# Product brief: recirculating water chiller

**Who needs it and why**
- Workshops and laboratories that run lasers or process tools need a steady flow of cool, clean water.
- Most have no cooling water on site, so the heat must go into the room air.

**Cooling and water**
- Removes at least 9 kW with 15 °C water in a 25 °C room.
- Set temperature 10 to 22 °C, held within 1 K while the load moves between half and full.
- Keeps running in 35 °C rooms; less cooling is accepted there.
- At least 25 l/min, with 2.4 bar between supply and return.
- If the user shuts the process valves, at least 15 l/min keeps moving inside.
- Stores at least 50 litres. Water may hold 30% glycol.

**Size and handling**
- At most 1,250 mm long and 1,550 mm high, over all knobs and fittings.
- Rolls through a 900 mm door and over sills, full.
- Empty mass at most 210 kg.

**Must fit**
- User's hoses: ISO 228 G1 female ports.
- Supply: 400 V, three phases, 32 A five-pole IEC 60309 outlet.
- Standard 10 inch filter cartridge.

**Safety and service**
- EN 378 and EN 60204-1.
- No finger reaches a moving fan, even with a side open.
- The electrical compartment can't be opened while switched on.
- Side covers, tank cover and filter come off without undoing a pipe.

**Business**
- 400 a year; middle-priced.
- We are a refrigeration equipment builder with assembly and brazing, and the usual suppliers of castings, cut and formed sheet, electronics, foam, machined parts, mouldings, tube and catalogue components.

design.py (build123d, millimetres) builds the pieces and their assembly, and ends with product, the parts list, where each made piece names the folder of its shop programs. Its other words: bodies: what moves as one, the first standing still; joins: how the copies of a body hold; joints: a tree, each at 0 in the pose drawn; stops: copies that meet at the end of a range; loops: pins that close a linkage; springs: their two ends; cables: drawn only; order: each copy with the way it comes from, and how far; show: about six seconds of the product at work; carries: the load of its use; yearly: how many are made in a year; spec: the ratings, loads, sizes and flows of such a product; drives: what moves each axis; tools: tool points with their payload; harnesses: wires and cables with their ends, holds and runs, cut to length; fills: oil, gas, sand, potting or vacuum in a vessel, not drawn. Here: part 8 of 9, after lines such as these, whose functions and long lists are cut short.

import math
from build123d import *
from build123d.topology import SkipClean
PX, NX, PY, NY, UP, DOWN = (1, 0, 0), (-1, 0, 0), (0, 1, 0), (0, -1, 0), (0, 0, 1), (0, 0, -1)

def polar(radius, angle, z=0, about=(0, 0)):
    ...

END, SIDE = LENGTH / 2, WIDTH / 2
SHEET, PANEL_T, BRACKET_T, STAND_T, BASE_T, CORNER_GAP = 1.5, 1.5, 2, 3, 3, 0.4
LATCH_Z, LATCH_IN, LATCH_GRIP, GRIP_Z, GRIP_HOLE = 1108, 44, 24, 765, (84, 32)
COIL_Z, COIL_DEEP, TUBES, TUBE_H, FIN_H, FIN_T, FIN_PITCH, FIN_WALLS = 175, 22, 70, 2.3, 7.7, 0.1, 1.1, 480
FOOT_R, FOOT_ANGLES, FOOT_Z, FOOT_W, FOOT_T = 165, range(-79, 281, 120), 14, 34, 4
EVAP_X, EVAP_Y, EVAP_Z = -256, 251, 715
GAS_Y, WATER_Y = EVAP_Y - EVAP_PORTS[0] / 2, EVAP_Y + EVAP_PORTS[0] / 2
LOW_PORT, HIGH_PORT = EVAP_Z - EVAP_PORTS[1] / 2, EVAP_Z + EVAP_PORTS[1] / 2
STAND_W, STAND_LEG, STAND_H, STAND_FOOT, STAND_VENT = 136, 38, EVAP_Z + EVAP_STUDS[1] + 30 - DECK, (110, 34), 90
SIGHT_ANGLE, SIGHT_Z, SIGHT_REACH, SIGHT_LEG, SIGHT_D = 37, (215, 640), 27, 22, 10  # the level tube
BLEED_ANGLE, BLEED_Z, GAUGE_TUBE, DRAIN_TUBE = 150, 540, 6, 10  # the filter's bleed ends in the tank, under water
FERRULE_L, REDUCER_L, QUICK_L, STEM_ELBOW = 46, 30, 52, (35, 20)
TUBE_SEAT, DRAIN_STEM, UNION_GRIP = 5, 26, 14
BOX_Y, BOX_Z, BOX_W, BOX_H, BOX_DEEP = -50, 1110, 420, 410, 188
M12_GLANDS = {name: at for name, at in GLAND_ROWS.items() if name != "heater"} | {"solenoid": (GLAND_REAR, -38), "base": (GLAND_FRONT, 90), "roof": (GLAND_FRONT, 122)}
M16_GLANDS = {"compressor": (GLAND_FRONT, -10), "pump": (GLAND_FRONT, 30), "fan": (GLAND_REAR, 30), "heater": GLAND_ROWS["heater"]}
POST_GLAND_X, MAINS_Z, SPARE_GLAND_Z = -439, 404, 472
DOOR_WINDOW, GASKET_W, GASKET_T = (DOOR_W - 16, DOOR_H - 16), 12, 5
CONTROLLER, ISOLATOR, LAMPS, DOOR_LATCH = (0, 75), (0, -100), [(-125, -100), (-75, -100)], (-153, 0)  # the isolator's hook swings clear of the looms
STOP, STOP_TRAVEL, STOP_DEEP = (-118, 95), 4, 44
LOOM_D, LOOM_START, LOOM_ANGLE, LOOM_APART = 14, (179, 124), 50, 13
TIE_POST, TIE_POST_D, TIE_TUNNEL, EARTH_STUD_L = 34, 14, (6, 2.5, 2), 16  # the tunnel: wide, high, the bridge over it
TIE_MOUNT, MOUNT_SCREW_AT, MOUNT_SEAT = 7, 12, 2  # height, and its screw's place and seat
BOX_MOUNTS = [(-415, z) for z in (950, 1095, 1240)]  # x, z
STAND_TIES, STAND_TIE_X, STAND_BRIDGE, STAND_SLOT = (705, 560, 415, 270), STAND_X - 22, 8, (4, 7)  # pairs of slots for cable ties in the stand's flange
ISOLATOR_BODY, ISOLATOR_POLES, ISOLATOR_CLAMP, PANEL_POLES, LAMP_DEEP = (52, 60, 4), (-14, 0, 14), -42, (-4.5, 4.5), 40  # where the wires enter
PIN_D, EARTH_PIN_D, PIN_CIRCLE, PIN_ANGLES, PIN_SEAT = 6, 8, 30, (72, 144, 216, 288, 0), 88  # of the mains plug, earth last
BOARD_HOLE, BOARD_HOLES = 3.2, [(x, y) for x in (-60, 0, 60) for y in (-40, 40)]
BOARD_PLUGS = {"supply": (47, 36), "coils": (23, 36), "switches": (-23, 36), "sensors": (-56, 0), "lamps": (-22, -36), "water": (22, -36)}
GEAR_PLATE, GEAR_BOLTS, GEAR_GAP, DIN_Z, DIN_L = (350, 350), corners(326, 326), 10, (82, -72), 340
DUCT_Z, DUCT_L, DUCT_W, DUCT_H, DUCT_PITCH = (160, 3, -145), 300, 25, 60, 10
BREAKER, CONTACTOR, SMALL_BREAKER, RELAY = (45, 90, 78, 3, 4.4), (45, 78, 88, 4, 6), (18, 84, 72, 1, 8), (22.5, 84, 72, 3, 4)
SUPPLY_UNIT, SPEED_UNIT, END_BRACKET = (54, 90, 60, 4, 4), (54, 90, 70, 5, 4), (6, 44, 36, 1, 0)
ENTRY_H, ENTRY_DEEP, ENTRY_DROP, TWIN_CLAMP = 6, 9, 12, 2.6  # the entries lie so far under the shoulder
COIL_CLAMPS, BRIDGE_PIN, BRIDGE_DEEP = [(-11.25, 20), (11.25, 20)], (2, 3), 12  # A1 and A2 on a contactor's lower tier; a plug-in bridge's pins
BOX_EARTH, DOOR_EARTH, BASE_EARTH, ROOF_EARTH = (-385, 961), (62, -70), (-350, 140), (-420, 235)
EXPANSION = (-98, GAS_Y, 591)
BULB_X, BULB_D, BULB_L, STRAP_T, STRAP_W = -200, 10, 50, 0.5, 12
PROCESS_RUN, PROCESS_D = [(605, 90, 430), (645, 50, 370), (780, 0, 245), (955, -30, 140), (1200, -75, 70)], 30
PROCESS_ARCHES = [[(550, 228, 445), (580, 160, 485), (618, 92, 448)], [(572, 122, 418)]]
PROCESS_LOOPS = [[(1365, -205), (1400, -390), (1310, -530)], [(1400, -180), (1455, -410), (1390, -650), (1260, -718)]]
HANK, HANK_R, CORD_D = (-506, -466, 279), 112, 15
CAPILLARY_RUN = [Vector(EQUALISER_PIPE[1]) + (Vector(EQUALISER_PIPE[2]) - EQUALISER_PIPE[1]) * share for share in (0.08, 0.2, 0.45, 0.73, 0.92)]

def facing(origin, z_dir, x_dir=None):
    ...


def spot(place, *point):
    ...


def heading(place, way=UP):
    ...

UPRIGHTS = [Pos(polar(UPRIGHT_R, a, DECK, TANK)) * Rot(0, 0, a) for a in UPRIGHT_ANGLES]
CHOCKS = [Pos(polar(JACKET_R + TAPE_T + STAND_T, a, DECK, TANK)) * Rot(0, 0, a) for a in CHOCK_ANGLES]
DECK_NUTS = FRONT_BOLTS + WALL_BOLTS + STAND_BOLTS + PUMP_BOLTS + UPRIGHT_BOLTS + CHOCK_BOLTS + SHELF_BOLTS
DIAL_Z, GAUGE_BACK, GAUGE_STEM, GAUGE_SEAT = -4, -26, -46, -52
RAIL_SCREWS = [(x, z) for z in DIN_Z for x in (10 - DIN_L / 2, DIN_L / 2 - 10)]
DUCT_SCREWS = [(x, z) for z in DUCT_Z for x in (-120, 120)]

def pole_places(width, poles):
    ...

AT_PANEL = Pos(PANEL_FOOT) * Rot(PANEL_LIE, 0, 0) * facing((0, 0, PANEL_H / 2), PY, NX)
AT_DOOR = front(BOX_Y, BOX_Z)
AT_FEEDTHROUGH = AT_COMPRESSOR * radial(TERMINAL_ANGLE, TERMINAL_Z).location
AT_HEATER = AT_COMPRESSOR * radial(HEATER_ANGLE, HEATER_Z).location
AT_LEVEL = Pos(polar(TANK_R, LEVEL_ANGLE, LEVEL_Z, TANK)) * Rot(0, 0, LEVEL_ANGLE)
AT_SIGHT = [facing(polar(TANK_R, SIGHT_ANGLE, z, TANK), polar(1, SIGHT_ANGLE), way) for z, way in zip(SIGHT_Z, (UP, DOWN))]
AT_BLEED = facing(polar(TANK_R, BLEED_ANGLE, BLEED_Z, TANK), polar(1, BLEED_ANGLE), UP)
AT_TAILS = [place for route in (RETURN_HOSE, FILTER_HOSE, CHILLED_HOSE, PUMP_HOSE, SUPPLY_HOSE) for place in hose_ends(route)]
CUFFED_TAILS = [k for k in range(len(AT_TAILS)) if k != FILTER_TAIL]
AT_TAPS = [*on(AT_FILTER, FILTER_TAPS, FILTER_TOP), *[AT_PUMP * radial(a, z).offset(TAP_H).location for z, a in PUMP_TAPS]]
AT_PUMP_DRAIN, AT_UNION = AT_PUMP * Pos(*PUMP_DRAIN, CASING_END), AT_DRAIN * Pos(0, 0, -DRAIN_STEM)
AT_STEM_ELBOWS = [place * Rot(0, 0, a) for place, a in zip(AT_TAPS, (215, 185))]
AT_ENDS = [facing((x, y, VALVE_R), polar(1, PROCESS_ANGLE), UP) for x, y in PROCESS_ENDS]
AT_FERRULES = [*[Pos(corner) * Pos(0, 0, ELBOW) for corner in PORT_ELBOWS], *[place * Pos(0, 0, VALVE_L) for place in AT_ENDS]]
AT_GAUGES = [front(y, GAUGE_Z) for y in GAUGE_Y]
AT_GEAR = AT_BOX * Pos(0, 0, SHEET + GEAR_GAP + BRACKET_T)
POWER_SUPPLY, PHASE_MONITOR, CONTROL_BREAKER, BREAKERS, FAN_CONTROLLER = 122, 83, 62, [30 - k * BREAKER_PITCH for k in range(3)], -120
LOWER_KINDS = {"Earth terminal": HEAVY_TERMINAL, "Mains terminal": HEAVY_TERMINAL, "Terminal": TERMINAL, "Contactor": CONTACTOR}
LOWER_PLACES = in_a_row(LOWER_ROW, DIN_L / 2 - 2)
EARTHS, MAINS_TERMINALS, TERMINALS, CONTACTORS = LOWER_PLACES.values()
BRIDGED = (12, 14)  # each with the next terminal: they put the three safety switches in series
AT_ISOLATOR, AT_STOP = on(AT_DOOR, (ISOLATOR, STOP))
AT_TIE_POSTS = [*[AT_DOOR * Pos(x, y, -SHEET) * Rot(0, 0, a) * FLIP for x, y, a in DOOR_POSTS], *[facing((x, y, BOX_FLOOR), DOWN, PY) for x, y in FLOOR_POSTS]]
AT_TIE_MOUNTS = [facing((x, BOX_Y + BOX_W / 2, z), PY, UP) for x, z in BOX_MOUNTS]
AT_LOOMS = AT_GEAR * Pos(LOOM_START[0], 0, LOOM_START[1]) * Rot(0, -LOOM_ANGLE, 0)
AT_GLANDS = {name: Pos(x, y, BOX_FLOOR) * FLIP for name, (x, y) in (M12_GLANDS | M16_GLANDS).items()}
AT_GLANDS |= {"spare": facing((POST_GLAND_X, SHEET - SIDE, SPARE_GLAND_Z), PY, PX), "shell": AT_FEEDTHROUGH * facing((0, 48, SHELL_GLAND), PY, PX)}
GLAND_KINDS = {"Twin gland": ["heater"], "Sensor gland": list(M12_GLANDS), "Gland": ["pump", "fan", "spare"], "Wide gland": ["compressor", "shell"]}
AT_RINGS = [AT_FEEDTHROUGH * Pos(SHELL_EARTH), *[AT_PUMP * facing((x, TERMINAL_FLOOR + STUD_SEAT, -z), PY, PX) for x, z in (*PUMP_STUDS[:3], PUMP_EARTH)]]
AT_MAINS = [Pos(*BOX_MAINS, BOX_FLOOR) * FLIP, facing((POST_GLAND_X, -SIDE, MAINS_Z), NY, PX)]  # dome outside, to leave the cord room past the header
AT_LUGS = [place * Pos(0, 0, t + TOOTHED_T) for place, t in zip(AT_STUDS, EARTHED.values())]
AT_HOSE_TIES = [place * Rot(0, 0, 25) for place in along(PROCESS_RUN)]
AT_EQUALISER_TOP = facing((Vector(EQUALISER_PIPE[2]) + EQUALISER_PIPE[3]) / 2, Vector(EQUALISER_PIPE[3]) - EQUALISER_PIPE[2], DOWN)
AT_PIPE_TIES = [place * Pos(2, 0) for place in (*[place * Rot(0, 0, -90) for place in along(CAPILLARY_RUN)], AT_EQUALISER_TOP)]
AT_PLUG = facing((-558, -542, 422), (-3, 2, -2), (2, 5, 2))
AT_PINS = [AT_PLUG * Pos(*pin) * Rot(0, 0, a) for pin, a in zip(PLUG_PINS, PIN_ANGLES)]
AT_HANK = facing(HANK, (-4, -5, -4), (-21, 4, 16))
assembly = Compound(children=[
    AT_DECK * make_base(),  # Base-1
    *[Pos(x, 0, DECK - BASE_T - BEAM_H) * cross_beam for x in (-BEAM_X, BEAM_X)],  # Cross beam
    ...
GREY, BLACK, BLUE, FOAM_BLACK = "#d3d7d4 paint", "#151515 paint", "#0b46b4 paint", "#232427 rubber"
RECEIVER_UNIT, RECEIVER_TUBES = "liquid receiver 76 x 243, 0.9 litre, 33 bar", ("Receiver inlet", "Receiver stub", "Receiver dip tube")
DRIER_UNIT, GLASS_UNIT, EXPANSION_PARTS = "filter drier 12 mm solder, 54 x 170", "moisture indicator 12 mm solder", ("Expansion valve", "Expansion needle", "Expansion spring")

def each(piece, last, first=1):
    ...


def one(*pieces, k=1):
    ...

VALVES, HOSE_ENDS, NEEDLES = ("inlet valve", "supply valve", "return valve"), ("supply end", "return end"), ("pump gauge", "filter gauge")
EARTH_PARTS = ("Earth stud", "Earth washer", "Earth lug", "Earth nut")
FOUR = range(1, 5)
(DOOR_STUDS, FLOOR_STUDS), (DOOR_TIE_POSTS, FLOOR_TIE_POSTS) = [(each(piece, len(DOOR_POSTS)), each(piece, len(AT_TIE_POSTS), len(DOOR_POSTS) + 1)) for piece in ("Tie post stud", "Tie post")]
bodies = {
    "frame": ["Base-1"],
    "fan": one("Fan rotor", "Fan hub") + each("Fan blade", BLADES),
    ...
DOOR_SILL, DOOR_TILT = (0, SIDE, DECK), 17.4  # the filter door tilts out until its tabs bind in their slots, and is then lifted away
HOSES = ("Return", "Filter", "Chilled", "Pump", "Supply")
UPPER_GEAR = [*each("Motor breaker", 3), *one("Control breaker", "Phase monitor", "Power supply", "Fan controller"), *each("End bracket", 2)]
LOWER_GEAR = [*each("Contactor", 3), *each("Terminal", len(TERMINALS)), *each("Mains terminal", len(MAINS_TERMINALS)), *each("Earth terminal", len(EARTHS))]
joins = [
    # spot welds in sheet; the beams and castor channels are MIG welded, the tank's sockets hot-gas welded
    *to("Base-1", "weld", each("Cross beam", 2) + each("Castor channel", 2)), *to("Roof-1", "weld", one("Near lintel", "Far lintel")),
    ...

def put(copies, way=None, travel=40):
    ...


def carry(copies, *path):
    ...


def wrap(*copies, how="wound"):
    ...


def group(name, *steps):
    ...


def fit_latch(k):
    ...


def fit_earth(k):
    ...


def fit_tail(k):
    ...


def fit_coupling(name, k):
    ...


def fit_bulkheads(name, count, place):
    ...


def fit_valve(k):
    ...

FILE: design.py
def hose_end(k, *more):
    place = AT_ENDS[k - 1]
    return group(HOSE_ENDS[k - 1], fit_valve(k + 1), put(f"Hose ferrule-{k + 2}", heading(place)),
                 *[put(copy, heading(place, DOWN)) for copy in (*more, *one("Reducing socket", "Quick nipple", k=k))])


def dressed_hose(name):
    ends = [2 * HOSES.index(name) + end for end in (1, 2)]
    return group(f"{name.lower()} line", put(f"{name} hose-1"), {"put": [f"{name} sleeve-1"], "along": f"{name} hose-1"},
                 *[put(f"Hose clip-{k}", heading(AT_TAILS[k - 1], DOWN)) for k in ends])

COMPRESSOR_PARTS = [*one("Compressor sump", "Compressor dome", "Compressor terminal box", "Discharge elbow", "Suction elbow", "Compressor block", "Compressor head",
                         "Compressor valve plate", "Compressor shock loop", "Compressor stator", "Compressor feedthrough", "Compressor crank", "Compressor rotor",
                         "Compressor muffler", "Compressor intake", "Compressor gasket", "Oil glass", "Oil window", "Charging port"), *each("Compressor winding", 2), *each("Compressor reed stop", 2),
                    *each("Compressor reed", 4), *each("Compressor head screw", 6), *each("Compressor spring", 3), *each("Compressor rod", 2), *each("Compressor piston", 2)]
PUMP_PARTS = [*one("Pump motor", "Pump winding", "Pump terminals", "Seal plate", "Casing O-ring", "Seal cup", "Seal seat", "Outlet cage", "Stage chamber", "Pump casing"),
              *each("Pump bearing", 2), *each("Casing screw", 4), *bodies["pump"]]
LEVEL_OUT, LEVEL_IN = heading(AT_LEVEL, PX), heading(AT_LEVEL, NX)
order = [
    put("Base-1"), put(each("Deck nut", len(DECK_NUTS)), DOWN, 60), put(each("Cross beam", 2), DOWN, 60),
    put(["Beam rivet-1", "Beam rivet-3"], NY), put(["Beam rivet-2", "Beam rivet-4"], PY),
    *[step for k in (1, 2) for step in (group(f"channel {k}", put(f"Castor channel-{k}"), put(each("Castor nut", 2 * k, 2 * k - 1), UP, 50)), put(f"@channel {k}", DOWN, 60))],
    *[put(one("Castor plate", "Castor fork", "Castor wheel", "Castor pedal", k=k), DOWN) for k in FOUR], *fit_earth(3),

    group("front", put("Front wall-1"), put("Front post-1", PY), put("Rail bracket-1", PX, 200), put("Stand stay-1", NY, 60), put(each("Roof nut", 4), DOWN, 20), put("Gland-3", PY),
          put(["Gland nut-5", "Mains gland-2"], NY), put("Mains gland nut-2", PY)),
    put("@front", UP), put(each("Wall washer", 4), UP), put(each("Wall bolt", 4), UP),
    group("inlet header", put("Inlet header-1"), put(each("Header plug", 3), NY)),
    group("return header", put("Return header-1"), put(each("Header plug", 5, 4), PY)),
    group("condenser", put("@inlet header"), put(each("Flat tube", TUBES), PY), put("@return header", PY),
          put(each("Fin strip", TUBES + 1), PX, 60), put("Coil channel-1", DOWN), put("Coil channel-2", UP, 90), put(one("Gas stub", "Liquid stub"), PX)),
    group("sealed condenser", put("@condenser"), put(each("Air seal", 2), NX)), carry("@sealed condenser", (0, 0, 15), (200, 0, 0)), put(each("Condenser screw", 6), NX),

    group("switchgear", put("Gear plate-1"), put(each("DIN rail", 2) + each("Wiring duct", len(DUCT_Z)), NX), put(each("Gear screw", len(RAIL_SCREWS + DUCT_SCREWS)), NX, 80),
          *[put(copy, NX, 60) for copy in UPPER_GEAR + LOWER_GEAR], carry("Breaker busbar-1", (0, 0, ENTRY_DEEP), (-90, 0, 0)), put(each("Terminal bridge", len(BRIDGED)), NX), put("Warning sign-1", NX)),
    group("box", put("Electrical box-1"), put("Loom bracket-1", PY), put("Box floor-1", DOWN), put(FLOOR_STUDS, UP), put(one("Door keeper", "Door frame"), UP, BOX_H + 10), put("Box top-1", UP),
          put(FLOOR_TIE_POSTS, DOWN), *[put(each(piece, len(BOX_MOUNTS)), PY) for piece in ("Tie mount", "Tie mount screw")],
          put(each("Plate stud", 4), PX), put(each("Plate spacer", 4), NX),
          put("Earth stud-1", NY), *[carry(copy, (0, 60, 0), (-150, 0, 0)) for copy in one(*EARTH_PARTS[1:])],
          put([*each("Gland", 2), *each("Sensor gland", len(M12_GLANDS)), *one("Twin gland", "Wide gland", "Mains gland")], DOWN),
          carry(each("Gland nut", len(M16_GLANDS)) + each("Sensor gland nut", len(M12_GLANDS)), (0, 0, 60), (0, -20, 0), (-200, 0, 0)),
          carry("Mains gland nut-1", (0, 0, 60), (0, 40, 0), (-200, 0, 0)), put("@switchgear", NX, 200), put(each("Plate nut", 4), NX)),
    put("@box", PX, 200), put(each("Box screw", 4), NX),
    *[put([*one("Gauge case", "Gauge needle", "Gauge window", k=k), face], NX, 60) for k, face in enumerate(one("Pump dial", "Filter dial"), 1)],
    put(each("Gauge clamp", 2), PX, 60), *[put(each(piece, 2), PX) for piece in ("Gauge nut", "Gauge washer", "Gauge connector")],

    group("evaporator", put("Evaporator-1"), put("Evaporator back foam-1", NX), put("Evaporator stand-1", NX), put(each("Evaporator nut", 2), NX, 50)),
    put("@evaporator", PX, 300), put(each("Stand washer", 2), UP), put(each("Stand bolt", 2), UP), carry("Stay screw-1", (0, -30, 0), (0, 0, 200), (200, 0, 0)),
    group("compressor", put(COMPRESSOR_PARTS), put(each("Compressor mount", len(FOOT_ANGLES)), DOWN), put(each("Mount sleeve", len(FOOT_ANGLES)), UP), put("Crankcase heater-1", heading(AT_HEATER), 100),
          put("Wide gland-2", UP), carry("Gland nut-6", (0, 0, -12), Vector(heading(AT_FEEDTHROUGH)) * 50)),
    put("@compressor", PX, 400), put(each("Mount bolt", len(FOOT_ANGLES)), DOWN, 100), carry(each("Mount nut", len(FOOT_ANGLES)), (0, 0, 500), (900, 0, 0)),
    put("Drier bracket-1", PX, 100), put(each("Drier washer", 2), UP), put(each("Drier bolt", 2), UP),

    # the pipework is brazed in a jig, with its valve cores out and the expansion valve's bulb laid aside, and then pushed onto its six sockets, which all face the rear;
    # the long copper legs between compressor, evaporator and condenser give a millimetre under some 30 N, so that its chamfered ends are led in one by one
    group("suction line", put("Suction pipe-1"), put("Access valve-1", UP), put("Equaliser pipe-1", UP)),
    group("pipework", put("@suction line"), put(one(*EXPANSION_PARTS), PX, 60), put("Injection pipe-1", DOWN), put("Injection tee-1", NX), put("Evaporator inlet pipe-1", NX),
          carry("Bypass outlet pipe-1", (0, 0, 12), (-80, 0, 0)), put(one("Solenoid body", "Solenoid plunger", "Solenoid spring"), NY), put("Bypass inlet pipe-1", NY),
          put("Hot gas tee-1", NX), put("Hot gas pipe-1", NY), put("Discharge pipe-1", PY), put("Service port-1", UP), put("Vibration absorber-1", DOWN), put("Compressor pipe-1", DOWN),
          carry("Liquid pipe-1", (0, -12, 0), (80, 0, 0)), put(one("Sight glass", "Sight window"), DOWN), put("Drier pipe-1", DOWN),
          put(one("Filter drier", "Drier core"), NY), put("Receiver pipe-1", NY), put(one("Receiver", *RECEIVER_TUBES), NY),
          put(one("Relief valve", "Relief disc", "Relief spring"), PY, 20), put("Condensate pipe-1", NX), put("Service cross-1", UP),
          put(one("Gas flange", "Liquid flange"), NX), put(one("Gas O-ring", "Liquid O-ring"), NX)),
    put("@pipework", PX, 15), put("Receiver bolt-1", DOWN, 70), put(each("Flange screw", 4), PX, 25), *wrap("Drier clip-1", how="opened"),
    carry("Sensing bulb-1", (0, 0, 15), (0, 200, 0)), *wrap("Bulb strap-1"),
    carry("Pipe clip-1", (0, 0, -30), (60, 0, 0), (0, -100, 0)), put("Clip screw-1", NY),
    carry(one("Solenoid coil", "Solenoid plug"), (0, 0, 60), (0, -450, 0)),
    put(one("High pressure switch", "High switch cap"), NX, 20), put(one("Low pressure switch", "Low switch cap"), UP), put(one("Pressure transmitter", "Transmitter plug"), UP),
    *wrap("Evaporator wrap-1"), *wrap("Evaporator face foam-1", how="opened"), *wrap(*each("Evaporator tie", 2), *each("Capillary tie", len(AT_PIPE_TIES)), how="tied"),
    *wrap(*one("Suction sleeve", "Injection lagging", "Expansion lagging", "Bulb lagging", "Suction lagging", "Evaporator tape")),

    group("pump", put(PUMP_PARTS), put("Pump gland-1", NY), put("Push fitting-3", UP), put("Drain fitting-1", PX),
          *wrap("Pump jacket-1", "Flange lagging-1"), put("Pump end foam-1", PX), *wrap("Pump tape-1"), put("Boss cuff-1", UP), put("Boss cuff-2", PX), put("Elbow-5", UP),
          *fit_coupling("Sensor coupling", 2), put(one("Water pressure switch", "Water switch cap"), UP), *fit_tail(7), *fit_tail(9)),
    carry("@pump", (0, 6, 5), (600, 0, 0)),
    *[carry(copies, (0, 0, 20), *way) for piece in ("Pump washer", "Pump bolt") for copies, way in ((each(piece, 1), [(0, 100, 0)]), (each(piece, 3, 2), [(0, -35, 0), (750, 0, 0)]))],
    put("Elbow-2", PX, 20), *fit_tail(4), *fit_coupling("Flow coupling", 1), put(one("Flow switch", "Flow paddle"), UP), put("Frost sensor-1", DOWN), *fit_tail(5),
    *[step for name in ("Chilled", "Pump", "Supply") for step in (dressed_hose(name), put(f"@{name.lower()} line", PX))],
    put("Tank upright-2", NY, 100), put(each("Upright washer", 4, 3), UP, 25), put(each("Upright bolt", 4, 3), UP, 25),
    put("Tank chock-2", PX, 100), put(each("Chock washer", 4, 3), UP, 25), put(each("Chock bolt", 4, 3), UP, 25),
    group("level switch", put(one("Level stem", "Level boot", "Level float")), put("Level washer-1", LEVEL_OUT)),
    group("tank", put("Tank-1"), put(one("Tank inlet", "Tank outlet"), PY, 80), put("Overflow pipe-1", PX, 60),
          carry("@level switch", Vector(LEVEL_IN) * 40, (0, 0, 500)), put("Tank gland-1", LEVEL_OUT, 60),
          *fit_bulkheads("Sight", 2, AT_SIGHT[0]), *fit_bulkheads("Bleed", 1, AT_BLEED),
          *wrap("Tank jacket-1"), put("Tank pad-1", DOWN), *wrap("Foot tape-1"),
          put(["Elbow-3", "Elbow-4"], PY), *fit_tail(6), *fit_tail(8), put("Tank lid-1", UP, 60), put(each("Lid tape", 2), UP, 60)),
    put("@tank", PX, 40), put("Tank upright-1", heading(UPRIGHTS[0], PX), 200), put(each("Upright washer", 2), UP), put(each("Upright bolt", 2), UP),
    put("Tank chock-1", heading(CHOCKS[0], PX), 20), put(each("Chock washer", 2), UP, 25), put(each("Chock bolt", 2), UP, 25),
    *wrap(*each("Tank tie", 2), how="threaded"), *wrap("Seam tape-1"),

    group("cap", put("Bypass cap-1"), put("Cap O-ring-1", PY, 70)),
    group("ports", put("Port block-1"), put("Bypass poppet-1", NY, 110), put("Bypass spring-1", NY, 100), put("@cap", NY, 70), *fit_tail(1), *fit_tail(10)),
    group("rear", put("Rear wall-1"), put("Rear post-1", PY), put("Rail bracket-2", NX, 200), put(each("Roof nut", 8, 5), DOWN, 20), put("@ports", NX, 200),
          put(each("Block washer", 4), PX), put(each("Block bolt", 4), PX, 100), put(each("Block washer", 8, 5), NX), put(each("Block nut", 4), NX),
          put(each("Coupling gasket", 2), PX), put(each("Port coupling", 2), PX), put("Drain plug-1", PX), put("Drain nut-1", NX), put("Drain union-1", NX)),
    put("@rear", PX, 200), *[carry(each(piece, 8, 5), (0, 0, 900), (-80, 0, 0), (0, 0, 400)) for piece in ("Wall washer", "Wall bolt")],
    dressed_hose("Return"), put("@return line", UP),
    dressed_hose("Filter"),
    group("filter", put("Filter head-1"), put("Elbow-1", PX), fit_valve(1), *fit_tail(2), *fit_tail(3), put("@filter line", NX), put("Filter rail-1", UP), put(each("Filter screw", 4), UP),
          put(each("Push fitting", 2), UP), put(each("Tap cuff", 2), UP), put(each("Stem elbow", 2), UP)),
    put("@filter", UP, 400), put(each("Rail screw", 2), PY),
    # the clips ride loose on their hoses, and are tightened once all hoses are on their tails; the cuffs and the lagging follow the leak test
    *wrap(*each("Tail cuff", len(CUFFED_TAILS)), how="opened"),
    *wrap(*each("Elbow lagging", 4), *one("Inlet lagging", "Outlet lagging", "Valve lagging", "Sensor lagging", "Coupling lagging", "Sleeve tape")),
    group("bowl", put("Filter bowl-1"), put("Bowl O-ring-1", UP), put("Filter cartridge-1", UP, 270)), carry("@bowl", (0, 0, -20), (0, 200, 0)),

    group("fan", put("Fan guard-1"), put(one("Fan stator", "Fan winding") + each("Fan bearing", 2) + bodies["fan"], DOWN), put(each("Toothed washer", 4), UP),
          put(each("Fan motor bolt", 4), UP)),
    group("fan deck", put("Fan deck-1"), put("Fan ring-1", UP), put("Deck rib-1", DOWN), put("Grommet-2", UP, 60)),
    group("roof", put("Roof-1"), put(one("Near lintel", "Far lintel"), DOWN), *fit_earth(4), put("Grommet-1", UP), put("@fan", UP, 90), put(each("Guard washer", 4), UP), put(each("Guard bolt", 4), UP, 100),
          put(each("Fan spacer", 4), DOWN, 80), put("@fan deck", DOWN, 90), put(each("Guard nut", 4), DOWN)),
    put("@roof", UP, 100), put(each("Roof washer", 8), UP), put(each("Roof bolt", 8), UP),
    # the cables are drawn in while both sides, the box and the motors' terminal boxes are open
    put(bodies["plug"], NY),
    carry("Ring nut-1", Vector(heading(AT_FEEDTHROUGH)) * 35, (0, 0, 200), (30, 0, 0), (0, -500, 0)),
    carry("Compressor terminal lid-1", Vector(heading(AT_FEEDTHROUGH)) * 8, (0, 0, 200), (10, 0, 0), (0, -500, 0)),
    carry(each("Ring nut", len(AT_RINGS), 2), (0, 0, 30), (0, 200, 0)), carry("Pump terminal lid-1", (0, 0, 30), (0, 200, 0)), carry(each("Pump lid screw", 4), (0, 0, 38), (0, 200, 0)),

    group("controller", put("Controller board-1"), put(["Display-1", *each("Key", 4)], NX)),
    group("control door", put("Control door-1"), put("Hook stirrup-1", PX, 90), put(each("Board standoff", len(BOARD_HOLES)) + DOOR_STUDS, NX), put("@controller", PX), put(each("Board screw", len(BOARD_HOLES)), PX), put("Controller fascia-1", NX),
          put(one("Isolator body", "Isolator spindle"), PX, 60), put("Isolator plate-1", NX), put(each("Isolator screw", 4), NX), put("Isolator knob-1", NX),
          put("Interlock hook-1", PX), put("Hook bolt-1", PX),
          put(one("Run lamp", "Alarm lamp"), NX, 80), put(one("Stop body", "Stop button"), NX, 80), put("Stop nut-1", PX, 70),
          put(each("Lamp nut", 2), PX, 70), put(DOOR_TIE_POSTS, PX, 70), put("Warning sign-2", PX),
          *fit_latch(5), *fit_earth(2), *[put(one("Hinge frame leaf", "Hinge door leaf", k=k), NX) for k in (1, 2)], put(each("Hinge screw", 4), NX)),
    *wrap("Door seal-1"), put(each("Duct cover", len(DUCT_Z)), NX, 130),
    {**carry("@control door", (0, -15, 0), (-100, 0, 0)), "turn": {"at": (LATCH_GRIP - END, BOX_Y + DOOR_WINDOW[0] / 2, BOX_Z), "axis": UP, "angle": -4}}, put(each("Hinge screw", 8, 5), NX),
    group("grille", put("Air grille-1"), put("Air filter-1", PX), put(each("Air filter screw", 4), NX)), put("@grille", NX), put(each("Grille screw", 4), NX),
    group("filter door", put("Filter door-1"), put("Recessed grip-1", PY), *fit_latch(1)[:2], *fit_latch(2)[:2]),
    {**carry("@filter door", Vector(heading(Rot(-12, 0, 0))) * 40), "turn": {"at": DOOR_SILL, "axis": NX, "angle": 12}},
    *[carry(copy, (0, -130, 0), (300, 0, 0), (0, -700, 0)) for copy in one("Latch cam", "Cam bolt")],
    *[carry(copy, (0, -14, 0), (0, 0, -250), (-200, 0, 0), (0, -800, 0)) for copy in one("Latch cam", "Cam bolt", k=2)],
    group("service panel", put("Service panel-1"), put("Recessed grip-2", heading(AT_PANEL, DOWN)), *fit_latch(3), *fit_latch(4)), put("@service panel", NY, 100),
    put(each("Port elbow", 2), PX), put(each("Hose ferrule", 2), UP),
    hose_end(1, "Strainer-1"), put("@supply end", UP), hose_end(2), put("@return end", UP),
]


def lead(d, finish, *points):
    """A cable or tube through points of the frame, (body, point) or (body, point, way)."""
    stations = [p if isinstance(tuple(p)[0], str) else ("frame", p) for p in points]
    at = [Vector(s[1]) for s in stations]
    steps = [(b - a).normalized() for a, b in zip(at, at[1:])]
    ways = [Vector(s[2]) if s[2:] else (a + b).normalized() for s, a, b in zip(stations, [steps[0], *steps], [*steps, steps[-1]])]
    return {"d": d, "finish": finish, "through": [[s[0], tuple(round(p, 2)), tuple(round(way, 3))] for s, p, way in zip(stations, at, ways)]}


def out_of(place, start, reach=25):
    """Two stations on the axis of a fitting; a negative reach runs toward its -z."""
    return [("frame", spot(place, 0, 0, z), heading(place, UP if reach > 0 else DOWN)) for z in (start, start + reach)]


def into(place, end, reach=25):
    return back(out_of(place, end, reach))


def tied(ties, across):
    return [spot(place, across, 0, 0) for place in ties]


def cable_tie(place, length, width, tail):
    """Round a pair of leads or hoses, with its tail standing off."""
    loop = [spot(place, polar(length / 2, a)[0], polar(width / 2, a)[1], 0) for a in range(-180, 181, 45)]
    return lead(2, "black plastic", *loop, spot(place, -length / 2 - tail, -tail / 3, 0))


def back(stations):
    return [(body, point, tuple(-Vector(way))) for body, point, way in stations[::-1]]


STEEL_BRAID, BLUE_TUBE = "#c2bcb4 plastic", "#1478e6 plastic"
STEM_MOUTHS = [place * facing((STEM_ELBOW[1], 0, STEM_ELBOW[0]), PX) for place in AT_STEM_ELBOWS]
BLEED_MOUTH = AT_BLEED * facing((SIGHT_LEG, 0, SIGHT_REACH), PX)
BLEED_RUN = [(-20, 245, 1263), (-92, 196, 1228), (-107, 185, 1143), (-76, 156, 1017), (-45, 146, 905), (-36, 140, 710)]
cables = [
    # the expansion valve's capillary
    lead(2, "stainless steel", spot(Pos(EXPANSION), 0, 37, 0), (-105, 268, 570), (-82, 250, 565), (-80, 238, 605), (-120, 236, 600), (-162, 228, 596),
         *[("frame", p + (4.2, 0, 0), heading(AT_PIPE_TIES[0])) for p in CAPILLARY_RUN], *out_of(AT_EQUALISER_TOP * Pos(4.2, 0), -28, 31),
         (BULB_X + 64, GAS_Y, HIGH_PORT + 25), (BULB_X + 59, GAS_Y, HIGH_PORT + 17), (BULB_X + 50, GAS_Y, HIGH_PORT + 16)),
    # tubes to the pump gauge and the filter gauge, the bleed from the filter head to the tank with its lagging, and the drain
    lead(GAUGE_TUBE, BLUE_TUBE, *out_of(AT_TAPS[2], TUBE_SEAT, 20), (-62, 232, 372), (-40, 242, 440), (-25, 246, 570), (-40, 254, 725), (-100, 255, 870), (-185, 246, 1000), (-255, 246, 1048), (-340, 280, 1105),
         *into(AT_GAUGES[0], GAUGE_SEAT, -24)),
    lead(GAUGE_TUBE, BLUE_TUBE, *out_of(STEM_MOUTHS[0], -12, 20), (150, 238, 1264), (60, 230, 1264), (-180, 215, 1262), (-245, 205, 1250), (-300, 203, 1170), *into(AT_GAUGES[1], GAUGE_SEAT, -39)),
    lead(GAUGE_TUBE, BLUE_TUBE, *out_of(STEM_MOUTHS[1], -12, 52), *BLEED_RUN, *into(BLEED_MOUTH, -10, 30)),
    lead(18, FOAM_BLACK, *out_of(STEM_MOUTHS[1], 0, 40), *BLEED_RUN, *into(BLEED_MOUTH, 0, 20)),
    lead(DRAIN_TUBE, "#d89a8c plastic", *out_of(AT_PUMP_DRAIN, TUBE_SEAT, 18), (66, 268, 168), (135, 283, 157), (219, 253, 156), (300, 212, 162), *into(AT_UNION, -2, -25)),
    # the tank's level tube
    lead(SIGHT_D, BLUE_TUBE, *[spot(place, 12, 0, SIGHT_REACH) for place in AT_SIGHT]),
    # the two braided hoses to the process
    *[lead(PROCESS_D, STEEL_BRAID, *out_of(port, FERRULE_L, 20), *arch, *tied(AT_HOSE_TIES, side), Vector(PROCESS_RUN[-1]) + (0, -side, 0), *[(x, y, PROCESS_D / 2 + 1) for x, y in loop],
           *[(end, *station[1:]) for station in into(ferrule, FERRULE_L, 20)])
      for port, ferrule, end, arch, loop, side in zip(AT_FERRULES, AT_FERRULES[2:], HOSE_ENDS, PROCESS_ARCHES, PROCESS_LOOPS, (PROCESS_D / 2, -PROCESS_D / 2))],
    *[cable_tie(place, 2 * PROCESS_D + 4, PROCESS_D + 10, 40) for place in AT_HOSE_TIES[::2]],
]

# Wiring, to EN 60204-1. Inside the box and behind it
# Supply: 400 V 3~ N PE 50 Hz, 11 A at most. Cord, mains terminals, isolator Q0 and the feeds of the breakers' busbar and of F1 are 4 mm2, to suit the 32 A plug.
#   compressor 3.2 kW 8.5 A: breaker Q1 (9 A), contactor K1, 4G2.5;  pump 0.65 kW 1.6 A: Q2, K2, 4G1, and the phase monitor F2 behind Q2;
#   fan 0.5 kW 1.1 A: Q3, K3, speed controller U1, 4G1;  crankcase heater 230 V 35 W and the supply G1: control breaker F1 (C2).
# Control: 24 V DC 2.5 A from G1 through the emergency stop S1, which thus drops all three contactors, to the board (1 A, fused at 2 A).
#   0 V is earthed. The coils of K1 to K3 and of the hot gas valve have one end on it and are switched in +24 V: an earth fault blows the fuse and starts nothing.
#   Flow, low and high pressure switch feed K1's coil in series, over two bridges; the board reads the terminal behind each, and so names the one that has opened.
#   It stops the pump 20 s after the flow is lost; a pressure trip drops the compressor alone.
#   Its other inputs: pressure transmitter, level switch, Pt100, F2, water pressure switch, frost sensor; its other outputs: 0 to 10 V to U1, two lamps.
#   The control wires are insulated for 600 V. They lie on the ducts' floor and the mains wires near the cover, and each kind crosses the hinge in a loom of its own.
# The control door can't be opened until the isolator is off.
# Earth: one clamp for each conductor, to the three motors, U1, the Pt100's screen and a stud each in box, door, base and roof; toothed washers carry it on to both walls and the fan's guard.
FEED, EARTH_WIRE, CONTROL, ZERO = "4 mm2 flex", "4 mm2 flex green-yellow", "0.5 mm2 flex 600 V dark blue", "0.5 mm2 flex 600 V white"
PHASES, PHASE_COLOURS = ("L1", "L2", "L3"), ("brown", "black", "grey")
MAINS_AMPS, MOTORS = 11, (("compressor", "2.5 mm2", 8.5), ("pump", "1 mm2", 1.6), ("fan", "1 mm2", 1.1))
TAILS = {"ferrule": 5, "screw": 2, "flag 6.3": 4, "ring M4": 11}  # how far a termination reaches along its wire
ENDS, HOLDS = {}, {}


def gear(x, y, z):
    return spot(AT_GEAR, x, y, z)


def door(x, y, z):
    return spot(AT_DOOR, x, y, z)


def end(name, copy, by, place, point=(0, 0, 0), out=UP, **more):
    ENDS[name] = {"on": copy, "by": by, "at": spot(place, *point), "out": heading(place, out), **more}
    return name


def strip(name, place, point, way=UP, **more):
    """Where a jacket ends and its cores go on."""
    ENDS[name] = {"by": "strip", "at": spot(place, *point), "along": heading(place, way), **more}
    return name


def hold(name, place, point=(0, 0, 0), way=UP, **how):
    HOLDS[name] = {**how, "at": spot(place, *point), "along": tuple(Vector(heading(place, way)).normalized())}
    return name


def free_from(station):
    if not isinstance(station, str):
        return Vector(station)
    it = ENDS.get(station) or HOLDS[station]
    return Vector(it["at"]) + Vector(it.get("out", UP)) * TAILS.get(it.get("by"), 0)


def cut_length(points, bend):
    """Along the points, with the corners bent to a radius."""
    legs = [b - a for a, b in zip(points, points[1:]) if (b - a).length > 0.01]
    turns = [(math.radians(a.get_angle(b)) / 2, min(a.length, b.length) / 2) for a, b in zip(legs, legs[1:])]
    return sum(leg.length for leg in legs) - sum(2 * min(bend, room / math.tan(half)) * (math.tan(half) - half) for half, room in turns if half > 0.01)


def run(*via, bend=0, spare=1.01, **more):
    """Ends, holds and points in turn; a stretch that has no length of its own is cut to suit its points."""
    stations = [k for k, item in enumerate(via) if isinstance(item, str)]
    laid = [via[0]]
    for a, b in zip(stations, stations[1:]):
        if not isinstance(via[a + 1], int):
            laid.append(round(spare * cut_length([free_from(item) for item in via[a:b + 1]], bend)))
        laid += via[a + 1:b + 1]
    return {"via": laid, **more}


def dressed(*via, bend=8, **more):
    return run(*via, bend=bend, spare=1, dressed=True, **more)


def wire(net, a, b, kind, amps=0):
    return [net, *[name if "." in name else f"{name}.1" for name in (a, b)], kind, *[amps] * bool(amps)]


def cable(kind, d, a, b, cores, far_pins="12345"):
    return {"kind": kind, "d": d, "from": a, "to": b, "cores": [[net, str(k + 1), far_pins[k], colour, amps] for k, (net, colour, amps, *_) in enumerate(cores)]}


def harness(name, after, *parts):
    """Each part is (runs, wires, cables)."""
    runs, wires, jacketed = [[item for items in kind for item in items] for kind in zip(*parts)]
    used = dict.fromkeys(item for each_run in runs for item in each_run["via"] if isinstance(item, str))
    return {"name": name, "after": after, "ends": {k: ENDS[k] for k in used if k in ENDS}, "holds": {k: HOLDS[k] for k in used if k in HOLDS}, "runs": runs, "wires": wires, "cables": jacketed}


# The clamps on the gear plate: "in" is the top of a device, "out" its underside; the terminals have the panel's wires on top and the cables below
CLAMPS = {}


def clamp(name, copy, x, y, z, side):
    CLAMPS[end(name, copy, "ferrule", AT_GEAR, (x, y, z), (0, side, 0))] = (x, y, z, side)


def clamps(label, copy, device, x, rail, twins=(("", 0),)):
    width, height, depth, poles, _ = device
    for word, side in (("in", 1), ("out", -1)):
        for k, pole in enumerate(pole_places(width, poles), 1):
            for twin, shift in twins:
                clamp(f"{label} {word}{f' {k}' * (poles > 1)}{twin}", copy, x + pole + shift, DIN_Z[rail] + side * height / 2, 0.7 * depth - ENTRY_DROP, side)


for k, (breaker_x, contactor_x) in enumerate(zip(BREAKERS, CONTACTORS), 1):
    clamps(f"Q{k}", f"Motor breaker-{k}", BREAKER, breaker_x, 0, (("a", -TWIN_CLAMP), ("b", TWIN_CLAMP)))
    clamps(f"K{k}", f"Contactor-{k}", CONTACTOR, contactor_x, 1)
    for n, (coil_x, coil_z) in enumerate(COIL_CLAMPS, 1):
        clamp(f"K{k} A{n}", f"Contactor-{k}", contactor_x + coil_x, DIN_Z[1] + CONTACTOR[1] / 2, coil_z, 1)
for unit in (("F1", "Control breaker-1", SMALL_BREAKER, CONTROL_BREAKER), ("F2", "Phase monitor-1", RELAY, PHASE_MONITOR), ("G1", "Power supply-1", SUPPLY_UNIT, POWER_SUPPLY),
             ("U1", "Fan controller-1", SPEED_UNIT, FAN_CONTROLLER)):
    clamps(*unit, 0)
for labels, piece in ((("L3", "L2", "L1", "N"), "Mains terminal"), ([f"X{k + 1}" for k in range(len(TERMINALS))], "Terminal"), ([f"PE{k + 1}" for k in range(len(EARTHS))], "Earth terminal")):
    for k, (label, terminal_x) in enumerate(zip(labels, LOWER_PLACES[piece]), 1):
        clamps(label, f"{piece}-{k}", LOWER_KINDS[piece], terminal_x, 1)

TOP_DUCT, MIDDLE_DUCT, LOW_DUCT = range(3)
DUCT_END, DUCT_FLOOR = DUCT_L / 2, 14  # the level of the control wires


def duct_by(name):
    return min(range(len(DUCT_Z)), key=lambda k: abs(DUCT_Z[k] - CLAMPS[name][1]))


def slot_by(x):
    last = DUCT_END - DUCT_PITCH
    return min(max(DUCT_PITCH * round(x / DUCT_PITCH), -last), last)


def in_duct(k):
    return {"in": f"Wiring duct-{k + 1}"}


def from_duct(name, lane=0, level=None):
    """From a lane of the duct, through the nearest slot, to a clamp."""
    (x, _, z, side), y = CLAMPS[name], DUCT_Z[duct_by(name)]
    return [gear(slot_by(x), y + lane, level or z), gear(slot_by(x), y - side * (DUCT_W / 2 + 6), (2 * z + (level or z)) / 3), name]


def across_duct(duct, start, stop, level, side=1):
    """In at the slot nearest to one place, and out at that nearest to the other, which lies on this side."""
    start, stop = slot_by(start), slot_by(stop)
    lane = side * min(DUCT_W / 2 - 2, max(16 - 0.3 * abs(stop - start), 4))
    return [gear(start, DUCT_Z[duct] - lane, level), gear(stop, DUCT_Z[duct] + lane, level)]


def link(net, a, b, kind, amps, lane, level):
    """One wire along the duct that lies beside both its clamps or, without a lane, across it."""
    if lane is None:
        return [dressed(a, *across_duct(duct_by(a), CLAMPS[a][0], CLAMPS[b][0], level, CLAMPS[a][3]), b)], [wire(net, a, b, kind, amps)], []
    return [dressed(*from_duct(a, lane, level)[::-1], *from_duct(b, lane, level), **in_duct(duct_by(a)))], [wire(net, a, b, kind, amps)], []


LANES = (4, 0, -4)
panel_wiring = harness(
    "Panel wiring", "Terminal bridge-1", link("L1", "Q2 in 1b", "F1 in", f"{FEED} black", 0.6, 7, 34),
    *[link(f"Q{k} {net}", f"Q{k} out {n}a", f"K{k} in {n}", f"{size} black", amps, *((0, 51 - lane) if k == 1 else (lane, 31 + 6 * k)))
      for k, (_, size, amps) in enumerate(MOTORS, 1) for n, (net, lane) in enumerate(zip(PHASES, LANES), 1)],
    *[link(f"Q2 {net}", f"Q2 out {n}b", f"F2 out {n}", "1 mm2 black", 0.01, -lane, 36 - 3 * n) for n, (net, lane) in enumerate(zip(PHASES, LANES), 1)],
    link("F1 L", "F1 out", "G1 out 1", "1 mm2 black", 0.6, 0, 44), link("F1 L", "G1 out 2", "X2 in", "1 mm2 black", 0.15, None, 28),
    link("N", "N in", "G1 out 4", "1 mm2 light blue", 0.6, None, 32), link("N", "G1 out 3", "X1 in", "1 mm2 light blue", 0.15, None, 28))

def on_post(k, d):
    return hold(f"post {k}", AT_TIE_POSTS[k - 1], (0, 0, TIE_POST + d / 2), PX, tie=f"Tie post-{k}")


def on_mount(k, d):
    return hold(f"mount {k}", AT_TIE_MOUNTS[k - 1], (0, 0, TIE_MOUNT + d / 2), PX, tie=f"Tie mount-{k}")


def on_stand(k, d):
    return hold(f"stand tie {k}", Pos(STAND_TIE_X, EVAP_Y - (STAND_W + d) / 2, STAND_TIES[k - 1]), tie="Evaporator stand-1")


def lug(k):
    return end(f"earth stud {k}", f"Earth stud-{k}", "ring M6", AT_LUGS[k - 1], (20, 0, 2.4), PX, drawn=f"Earth lug-{k}")


def hinge_loop(kind, side, post, d):
    """Wrapped, and bowed away from the hinge, so that the door's 165 degrees bend it little and it touches no edge."""
    tie = hold(f"{kind} tie", AT_LOOMS, ((LOOM_D - d) / 2, side * LOOM_APART, 0), tie="Loom bracket-1")
    return [dressed(f"{kind} fork", gear(SIDE_LANE, side * LOOM_APART, 104), tie, bend=25, cover="grey spiral"),
            run(tie, LOOP_LENGTH, *[gear(x, side * y, z) for x, y, z in LOOP], on_post(post, d), cover="grey spiral"),
            dressed(f"post {post}", *[door(x, side * y, LOOM_DEEP) for x, y in ((174, 156), (152, 171))], on_post(post + 1, d), cover="ties", bend=20)]


LOOP, LOOP_LENGTH = [(146, 15, 143), (116, 30, 152), (106, 62, 150), (124, 90, 141), (149, 112, 135)], 215
POWER_LOOM_D, CONTROL_LOOM_D, LOOM_DEEP, SIDE_LANE, FEED_LEVEL = 15, 18, -SHEET - TIE_POST - LOOM_D / 2, 196, 46
for n, pole in enumerate(ISOLATOR_POLES, 1):
    for word, side in (("in", -1), ("out", 1)):
        end(f"Q0 {word} {n}", "Isolator body-1", "ferrule", AT_ISOLATOR, (pole, side * ISOLATOR_BODY[1] / 2, ISOLATOR_CLAMP), (0, side, 0))
for name, side in (("power fork", -1), ("control fork", 1)):
    hold(name, AT_GEAR, (SIDE_LANE, side * LOOM_APART, 72))
hold("feed fork", AT_GEAR, (90, DUCT_Z[TOP_DUCT] + 5, FEED_LEVEL), PX)
power_loom = harness("Door power loom", "Door seal-1", (
    [*[dressed(name, gear(CLAMPS[name][0], -LOOM_APART, 35 - 5 * k), gear(SIDE_LANE, -LOOM_APART, 35 - 5 * k), "power fork", bend=11) for k, name in enumerate(("L1 in", "L2 in", "L3 in", "PE1 in"))],
     *[dressed("feed fork", *from_duct(f"Q1 in {n}b", 7, FEED_LEVEL + 10 - 5 * n), bend=11) for n in (1, 2, 3)],
     dressed("feed fork", *[gear(x, y, FEED_LEVEL) for x, y in ((172, DUCT_Z[TOP_DUCT] + 5), (172, 10), (SIDE_LANE, -LOOM_APART))], "power fork", bend=18, cover="ties"),
     *hinge_loop("power", -1, 4, POWER_LOOM_D),
     *[dressed("post 5", door(45, -150, LOOM_DEEP), door(pole, -160 + 5 * n, ISOLATOR_CLAMP), f"Q0 in {n}", bend=11) for n, pole in enumerate(ISOLATOR_POLES, 1)],
     *[dressed("post 5", door(50 - 5 * n, -146, LOOM_DEEP), door(50 - 5 * n, -38 - 5 * n, ISOLATOR_CLAMP), door(pole, -38 - 5 * n, ISOLATOR_CLAMP), f"Q0 out {n}", bend=11)
       for n, pole in enumerate(ISOLATOR_POLES, 1)],
     dressed("post 5", door(44, -146, -36), door(54, -126, -14), door(DOOR_EARTH[0], -108, -6), lug(2), bend=11)],
    [*[wire(f"supply {net}", f"{net} in", f"Q0 in {n}", f"{FEED} {colour}", MAINS_AMPS) for n, (net, colour) in enumerate(zip(PHASES, PHASE_COLOURS), 1)],
     *[wire(net, f"Q0 out {n}", f"Q1 in {n}b", f"{FEED} black", MAINS_AMPS) for n, net in enumerate(PHASES, 1)], wire("PE", "PE1 in", "earth stud 2", EARTH_WIRE)], []))

# The board's plugs, and the clamp that each of their pins goes to: net, clamp, amps
BOARD_WIRES = {
    "supply": [("+24V_IN", "S1 2", 1), ("GND", "G1 in 3", 1)],
    "coils": [("COMPRESSOR", "K1 A1", 0.17), ("GND", "K1 A2", 0.17), ("PUMP", "K2 A1", 0.17), ("GND", "K2 A2", 0.17), ("FAN", "K3 A1", 0.17), ("GND", "K3 A2", 0.17),
              ("HOT_GAS", "X21 in", 0.42), ("GND", "X22 in", 0.42)],
    "switches": [("+24V", "X5 in", 0.001), ("LEVEL", "X6 in", 0.001), ("+24V", "F2 in 1", 0.001), ("PHASES", "F2 in 3", 0.001),
                 ("CHAIN", "X11 in", 0.17), ("SUCTION", "X13 in", 0.001), ("FLOW", "X15 in", 0.001), ("+24V", "X16 in", 0.17)],
    "sensors": [("RTD_FORCE", "X7 in", 0.001), ("RTD_HIGH", "X8 in", 0.001), ("RTD_LOW", "X9 in", 0.001), ("RTD_RETURN", "X10 in", 0.001),
                ("+24V", "X3 in", 0.02), ("LOOP", "X4 in", 0.02), ("SPEED", "U1 out 4", 0.001), ("GND", "U1 out 5", 0.001)],
    "lamps": [("+24V", "H1 1", 0.02), ("RUN", "H1 2", 0.02), ("+24V", "H2 1", 0.02), ("ALARM", "H2 2", 0.02)],
    "water": [("+24V", "X17 in", 0.001), ("WATER", "X18 in", 0.001), ("FROST", "X19 in", 0.001), ("GND", "X20 in", 0.001)],
}
ENDS |= {name: {"board": "Controller board-1", "ref": f"J{k}", "keyed": "coding pins"} for k, name in enumerate(BOARD_PLUGS, 1)}
for label, copy, at, deep in (("S1", "Stop body-1", STOP, STOP_DEEP), ("H1", "Run lamp-1", LAMPS[0], LAMP_DEEP), ("H2", "Alarm lamp-1", LAMPS[1], LAMP_DEEP)):
    for n, pole in enumerate(PANEL_POLES, 1):
        end(f"{label} {n}", copy, "ferrule", AT_DOOR, (at[0] + pole, at[1], -deep), DOWN)
LOOM_PLUGS = ("supply", "coils", "switches", "sensors", "water")


def board_wires(*plugs):
    return [wire(net, f"{plug}.{k}", to_clamp, ZERO if net == "GND" else CONTROL, amps) for plug in plugs for k, (net, to_clamp, amps) in enumerate(BOARD_WIRES[plug], 1)]


def behind(plug, deep=-52):
    return door(CONTROLLER[0] + BOARD_PLUGS[plug][0], CONTROLLER[1] + BOARD_PLUGS[plug][1], deep)


def trunk(way_in, duct, forks):
    """A bundle from the control fork along a duct's floor; each wire leaves it at the last fork before its slot."""
    at = {x: hold(f"duct {duct + 1} fork {k}", AT_GEAR, (x, DUCT_Z[duct], DUCT_FLOOR), NX) for k, x in enumerate(forks, 1)}
    drops = [(min(x for x in forks if x >= slot_by(CLAMPS[name][0]) + 1.5 * DUCT_PITCH), name) for name in PLATE_CLAMPS if duct_by(name) == duct]
    return [dressed("control fork", *[gear(*point) for point in way_in], at[forks[0]], cover="ties", bend=18), *[dressed(at[a], at[b], **in_duct(duct)) for a, b in zip(forks, forks[1:])],
            *[dressed(at[x], *from_duct(name, 0, DUCT_FLOOR + 2)) for x, name in drops]]


PLATE_CLAMPS = [name for pins in BOARD_WIRES.values() for _, name, _ in pins if name in CLAMPS] + ["G1 in 1", "G1 in 4", "PE3 in"]
hold("board fork", AT_DOOR, (5, 140, -48), NX)
control_loom = harness("Door control loom", "Door seal-1", (
    [*trunk([(SIDE_LANE, LOOM_APART, DUCT_FLOOR), (156, DUCT_Z[MIDDLE_DUCT], DUCT_FLOOR)], MIDDLE_DUCT, (140, 90, 50, -30)),
     *trunk([(SIDE_LANE, LOOM_APART, 40), (184, 50, 20), (184, DUCT_Z[TOP_DUCT], DUCT_FLOOR)], TOP_DUCT, (160,)),
     *hinge_loop("control", 1, 1, CONTROL_LOOM_D), dressed("post 2", "board fork", on_post(3, 10), cover="ties"),
     *[run(start, length, behind(plug), plug) for start, length, plug in (("post 2", 85, "supply"), ("post 2", 100, "coils"), ("board fork", 75, "switches"), ("board fork", 135, "water"), ("post 3", 105, "sensors"))],
     *[run("post 3", 100, door(STOP[0] + pole, STOP[1] + 5, -66), f"S1 {n}") for n, pole in enumerate(PANEL_POLES, 1)]],
    [*board_wires(*LOOM_PLUGS), wire("+24V supply", "G1 in 1", "S1 1", CONTROL, 1), wire("GND>PE", "G1 in 4", "PE3 in", "1 mm2 green-yellow")], []))
for loom in (power_loom, control_loom):  # they lie ready in the box, and are tied and connected in the open door once it hangs
    for station in (loom["ends"] | loom["holds"]).values():
        if any(station.get(key) in bodies["control door"] for key in ("on", "board", "tie")):
            station["after"] = "Hinge screw-5"
lamp_wires = harness("Lamp wires", "Tie post-1", (
    [run("lamps", 110, behind("lamps"), on_post(6, 6), cover="ties"),
     *[run("post 6", length, door(x + pole, y + 5, -60), f"H{k} {n}") for k, ((x, y), length) in enumerate(zip(LAMPS, (115, 100)), 1) for n, pole in enumerate(PANEL_POLES, 1)]],
    board_wires("lamps"), []))

# Cables in the cabinet. They are drawn in once the roof is on, one by one, and get their ferrules behind the gland
DRAWN_IN, GLAND_GRIP, JACKET_END = "Plug nut-1", 14, -24
GLAND_COPIES = {name: f"{piece}-{k}" for piece, names in GLAND_KINDS.items() for k, name in enumerate(names, 1)}


def in_gland(name):
    return hold(f"{name} gland", AT_GLANDS[name], (0, 0, GLAND_GRIP), by=GLAND_COPIES[name])


def threaded(name):
    ENDS[name]["fitted_in_place"] = True
    return name


def up_to(name, gland_name):
    """From over a gland, across the lowest duct, to a clamp; a wire that goes far along the duct lies under the others."""
    (x, _, z), (clamp_x, _, clamp_z, _) = (AT_GEAR.inverse() * AT_GLANDS[gland_name]).position, CLAMPS[name]
    return [*across_duct(LOW_DUCT, x, clamp_x, z + (clamp_z - z) * (2 if abs(x - clamp_x) > DUCT_H else 1) / 3), threaded(name)]


def tails(jacket_end, cores, size, *ways, bend=8):
    """The cores of a stripped cable, each along its points to its termination; a core is (net, colour, amps, its clamp in the box)."""
    return ([dressed(jacket_end, *way, bend=bend) for way in ways],
            [wire(net, f"{jacket_end}.{k}", threaded(way[-1]), f"{size} {colour}", amps) for k, ((net, colour, amps, _), way) in enumerate(zip(cores, ways), 1)], [])


def through_floor(name, kind, d, cores, far_end, *far_pins):
    """A cable whose jacket ends just over its gland."""
    jacket_end = strip(f"{name} jacket", AT_GLANDS[name], (0, 0, JACKET_END))
    return [run(jacket_end, in_gland(name))], [], [cable(kind, d, jacket_end, far_end, cores, *far_pins)]


def from_box(name, kind, d, size, cores, *far_end):
    return [through_floor(name, kind, d, cores, *far_end), tails(f"{name} jacket", cores, size, *[up_to(core[3], name) for core in cores])]


def two_cores(name, nets, first, amps, far_end, kind="2x0.34 cable", d=4, size="0.34 mm2"):
    return from_box(name, kind, d, size, [(net, colour, amps, f"X{first + k} out") for k, (net, colour) in enumerate(zip(nets, ("brown", "white")))], far_end)


def routes(*runs):
    return runs, [], []


def fork(name, at, way, **how):
    """A breakout, tie or tape in the cabinet's own frame."""
    return hold(name, Pos(at), way=way, **how)


def motor_cores(k, phases, earth):
    motor, _, amps = MOTORS[k - 1]
    return [*[(f"{motor} {lead}", colour, amps, f"{phases} {n}") for n, (lead, colour) in enumerate(zip("UVW", PHASE_COLOURS), 1)], ("PE", "green-yellow", 0, earth)]


def on_hank(angle):
    return polar(HANK_R, angle, (CORD_D + 1) * (1.3 - angle / 360))


def hank_arc(start, stop):
    return [spot(AT_HANK, *on_hank(a)) for a in range(start + 30, stop, 30)]


# The cord's earth core is its longest at both ends. For delivery its turns are bound with clear tape at three places, one of them round the plug; inside it is tied to the bundle beside it
CORD_CORES = [*[(f"supply {net}", colour, MAINS_AMPS, f"{net} out") for net, colour in zip(PHASES, PHASE_COLOURS)], ("N", "light blue", 0.6, "N out"), ("PE", "green-yellow", 0, "PE2 out")]
PLUG_CLAMPS = [end(f"plug {name}", copy, "screw", place, (0, 0, PIN_SEAT - 14), DOWN) for name, copy, place in zip((*PHASES, "N", "PE"), each("Plug pin", 4) + ["Plug earth pin-1"], AT_PINS)]
BOUND_AT = range(-30, 811, 120)
BINDINGS = [[hold("plug binding", AT_PLUG, (0, 31 + CORD_D / 2, 58), (0.2, 0.15, 1), by="tape", on="Plug shroud-1")],
            *[[hold(f"binding {k}{edge}", AT_HANK, on_hank(a + half), polar(1, a + half + 90)) for edge, half in (("a", -6), ("b", 6))] for k, a in enumerate(BOUND_AT[1:], 1)]]
strip("cord jacket", AT_MAINS[0], (0, 0, JACKET_END))
strip("plug jacket", AT_PLUG, (0, 0, 36), body="plug")
mains_cord = harness(
    "Mains cord", DRAWN_IN,
    ([run("cord jacket", hold("box gland", AT_MAINS[0], (0, 0, GLAND_GRIP), by="Mains gland-1"), fork("upper tie", (-322, -212, 765), (0.02, 0, -1))),
      run("upper tie", fork("lower tie", (-324, -213, 715), (-0.12, -0.04, -1)), spare=1, cover="ties"),
      run("lower tie", (-335, -216, 630), (-362, -226, 530), (-386, -246, 428), (-396, -286, MAINS_Z), (POST_GLAND_X, -317, MAINS_Z), hold("post gland", AT_MAINS[1], (0, 0, GLAND_GRIP), by="Mains gland-2"),
          (POST_GLAND_X, -430, MAINS_Z), (-440, -560, 392), "plug binding", bend=70),
      *[run(*edges, spare=1, cover="clear tape") for edges in BINDINGS[1:]], *[run(a[-1], *hank_arc(angle, angle + 120), b[0]) for angle, a, b in zip(BOUND_AT, BINDINGS, BINDINGS[1:])],
      run(BINDINGS[-1][1], *hank_arc(BOUND_AT[-1], 856), (-428, -455, 215), (-410, -515, 305), (-440, -560, 400), spot(AT_PLUG, 0, 0, -55), hold("cord grip", AT_PLUG, (0, 0, 16), by="Plug nut-1"), "plug jacket", bend=58)],
     [], [cable("5x4 light grey cable", CORD_D, "cord jacket", "plug jacket", CORD_CORES)]),  # SY 5G4: a steel braid under a clear sheath
    tails("cord jacket", CORD_CORES, "4 mm2", *[[gear(160, -132, 32), gear(CLAMPS[core[3]][0], -114, 21), core[3]] for core in CORD_CORES[:-1]],
          [gear(172, -160, 50), gear(182, -142, 62), gear(170, -126, 42), gear(EARTHS[1], -118, 21), "PE2 out"], bend=11),
    ([*[dressed("plug jacket", name) for name in PLUG_CLAMPS[:-1]], run("plug jacket", 43, PLUG_CLAMPS[-1])], *tails("plug jacket", CORD_CORES, "4 mm2", *zip(PLUG_CLAMPS))[1:]))

COMPRESSOR_CORES, PUMP_CORES, FAN_CORES = motor_cores(1, "K1 out", "PE6 out"), motor_cores(2, "K2 out", "PE5 out"), motor_cores(3, "U1 out", "PE9 in")
strip("shell jacket", AT_GLANDS["shell"], (0, 0, -10))
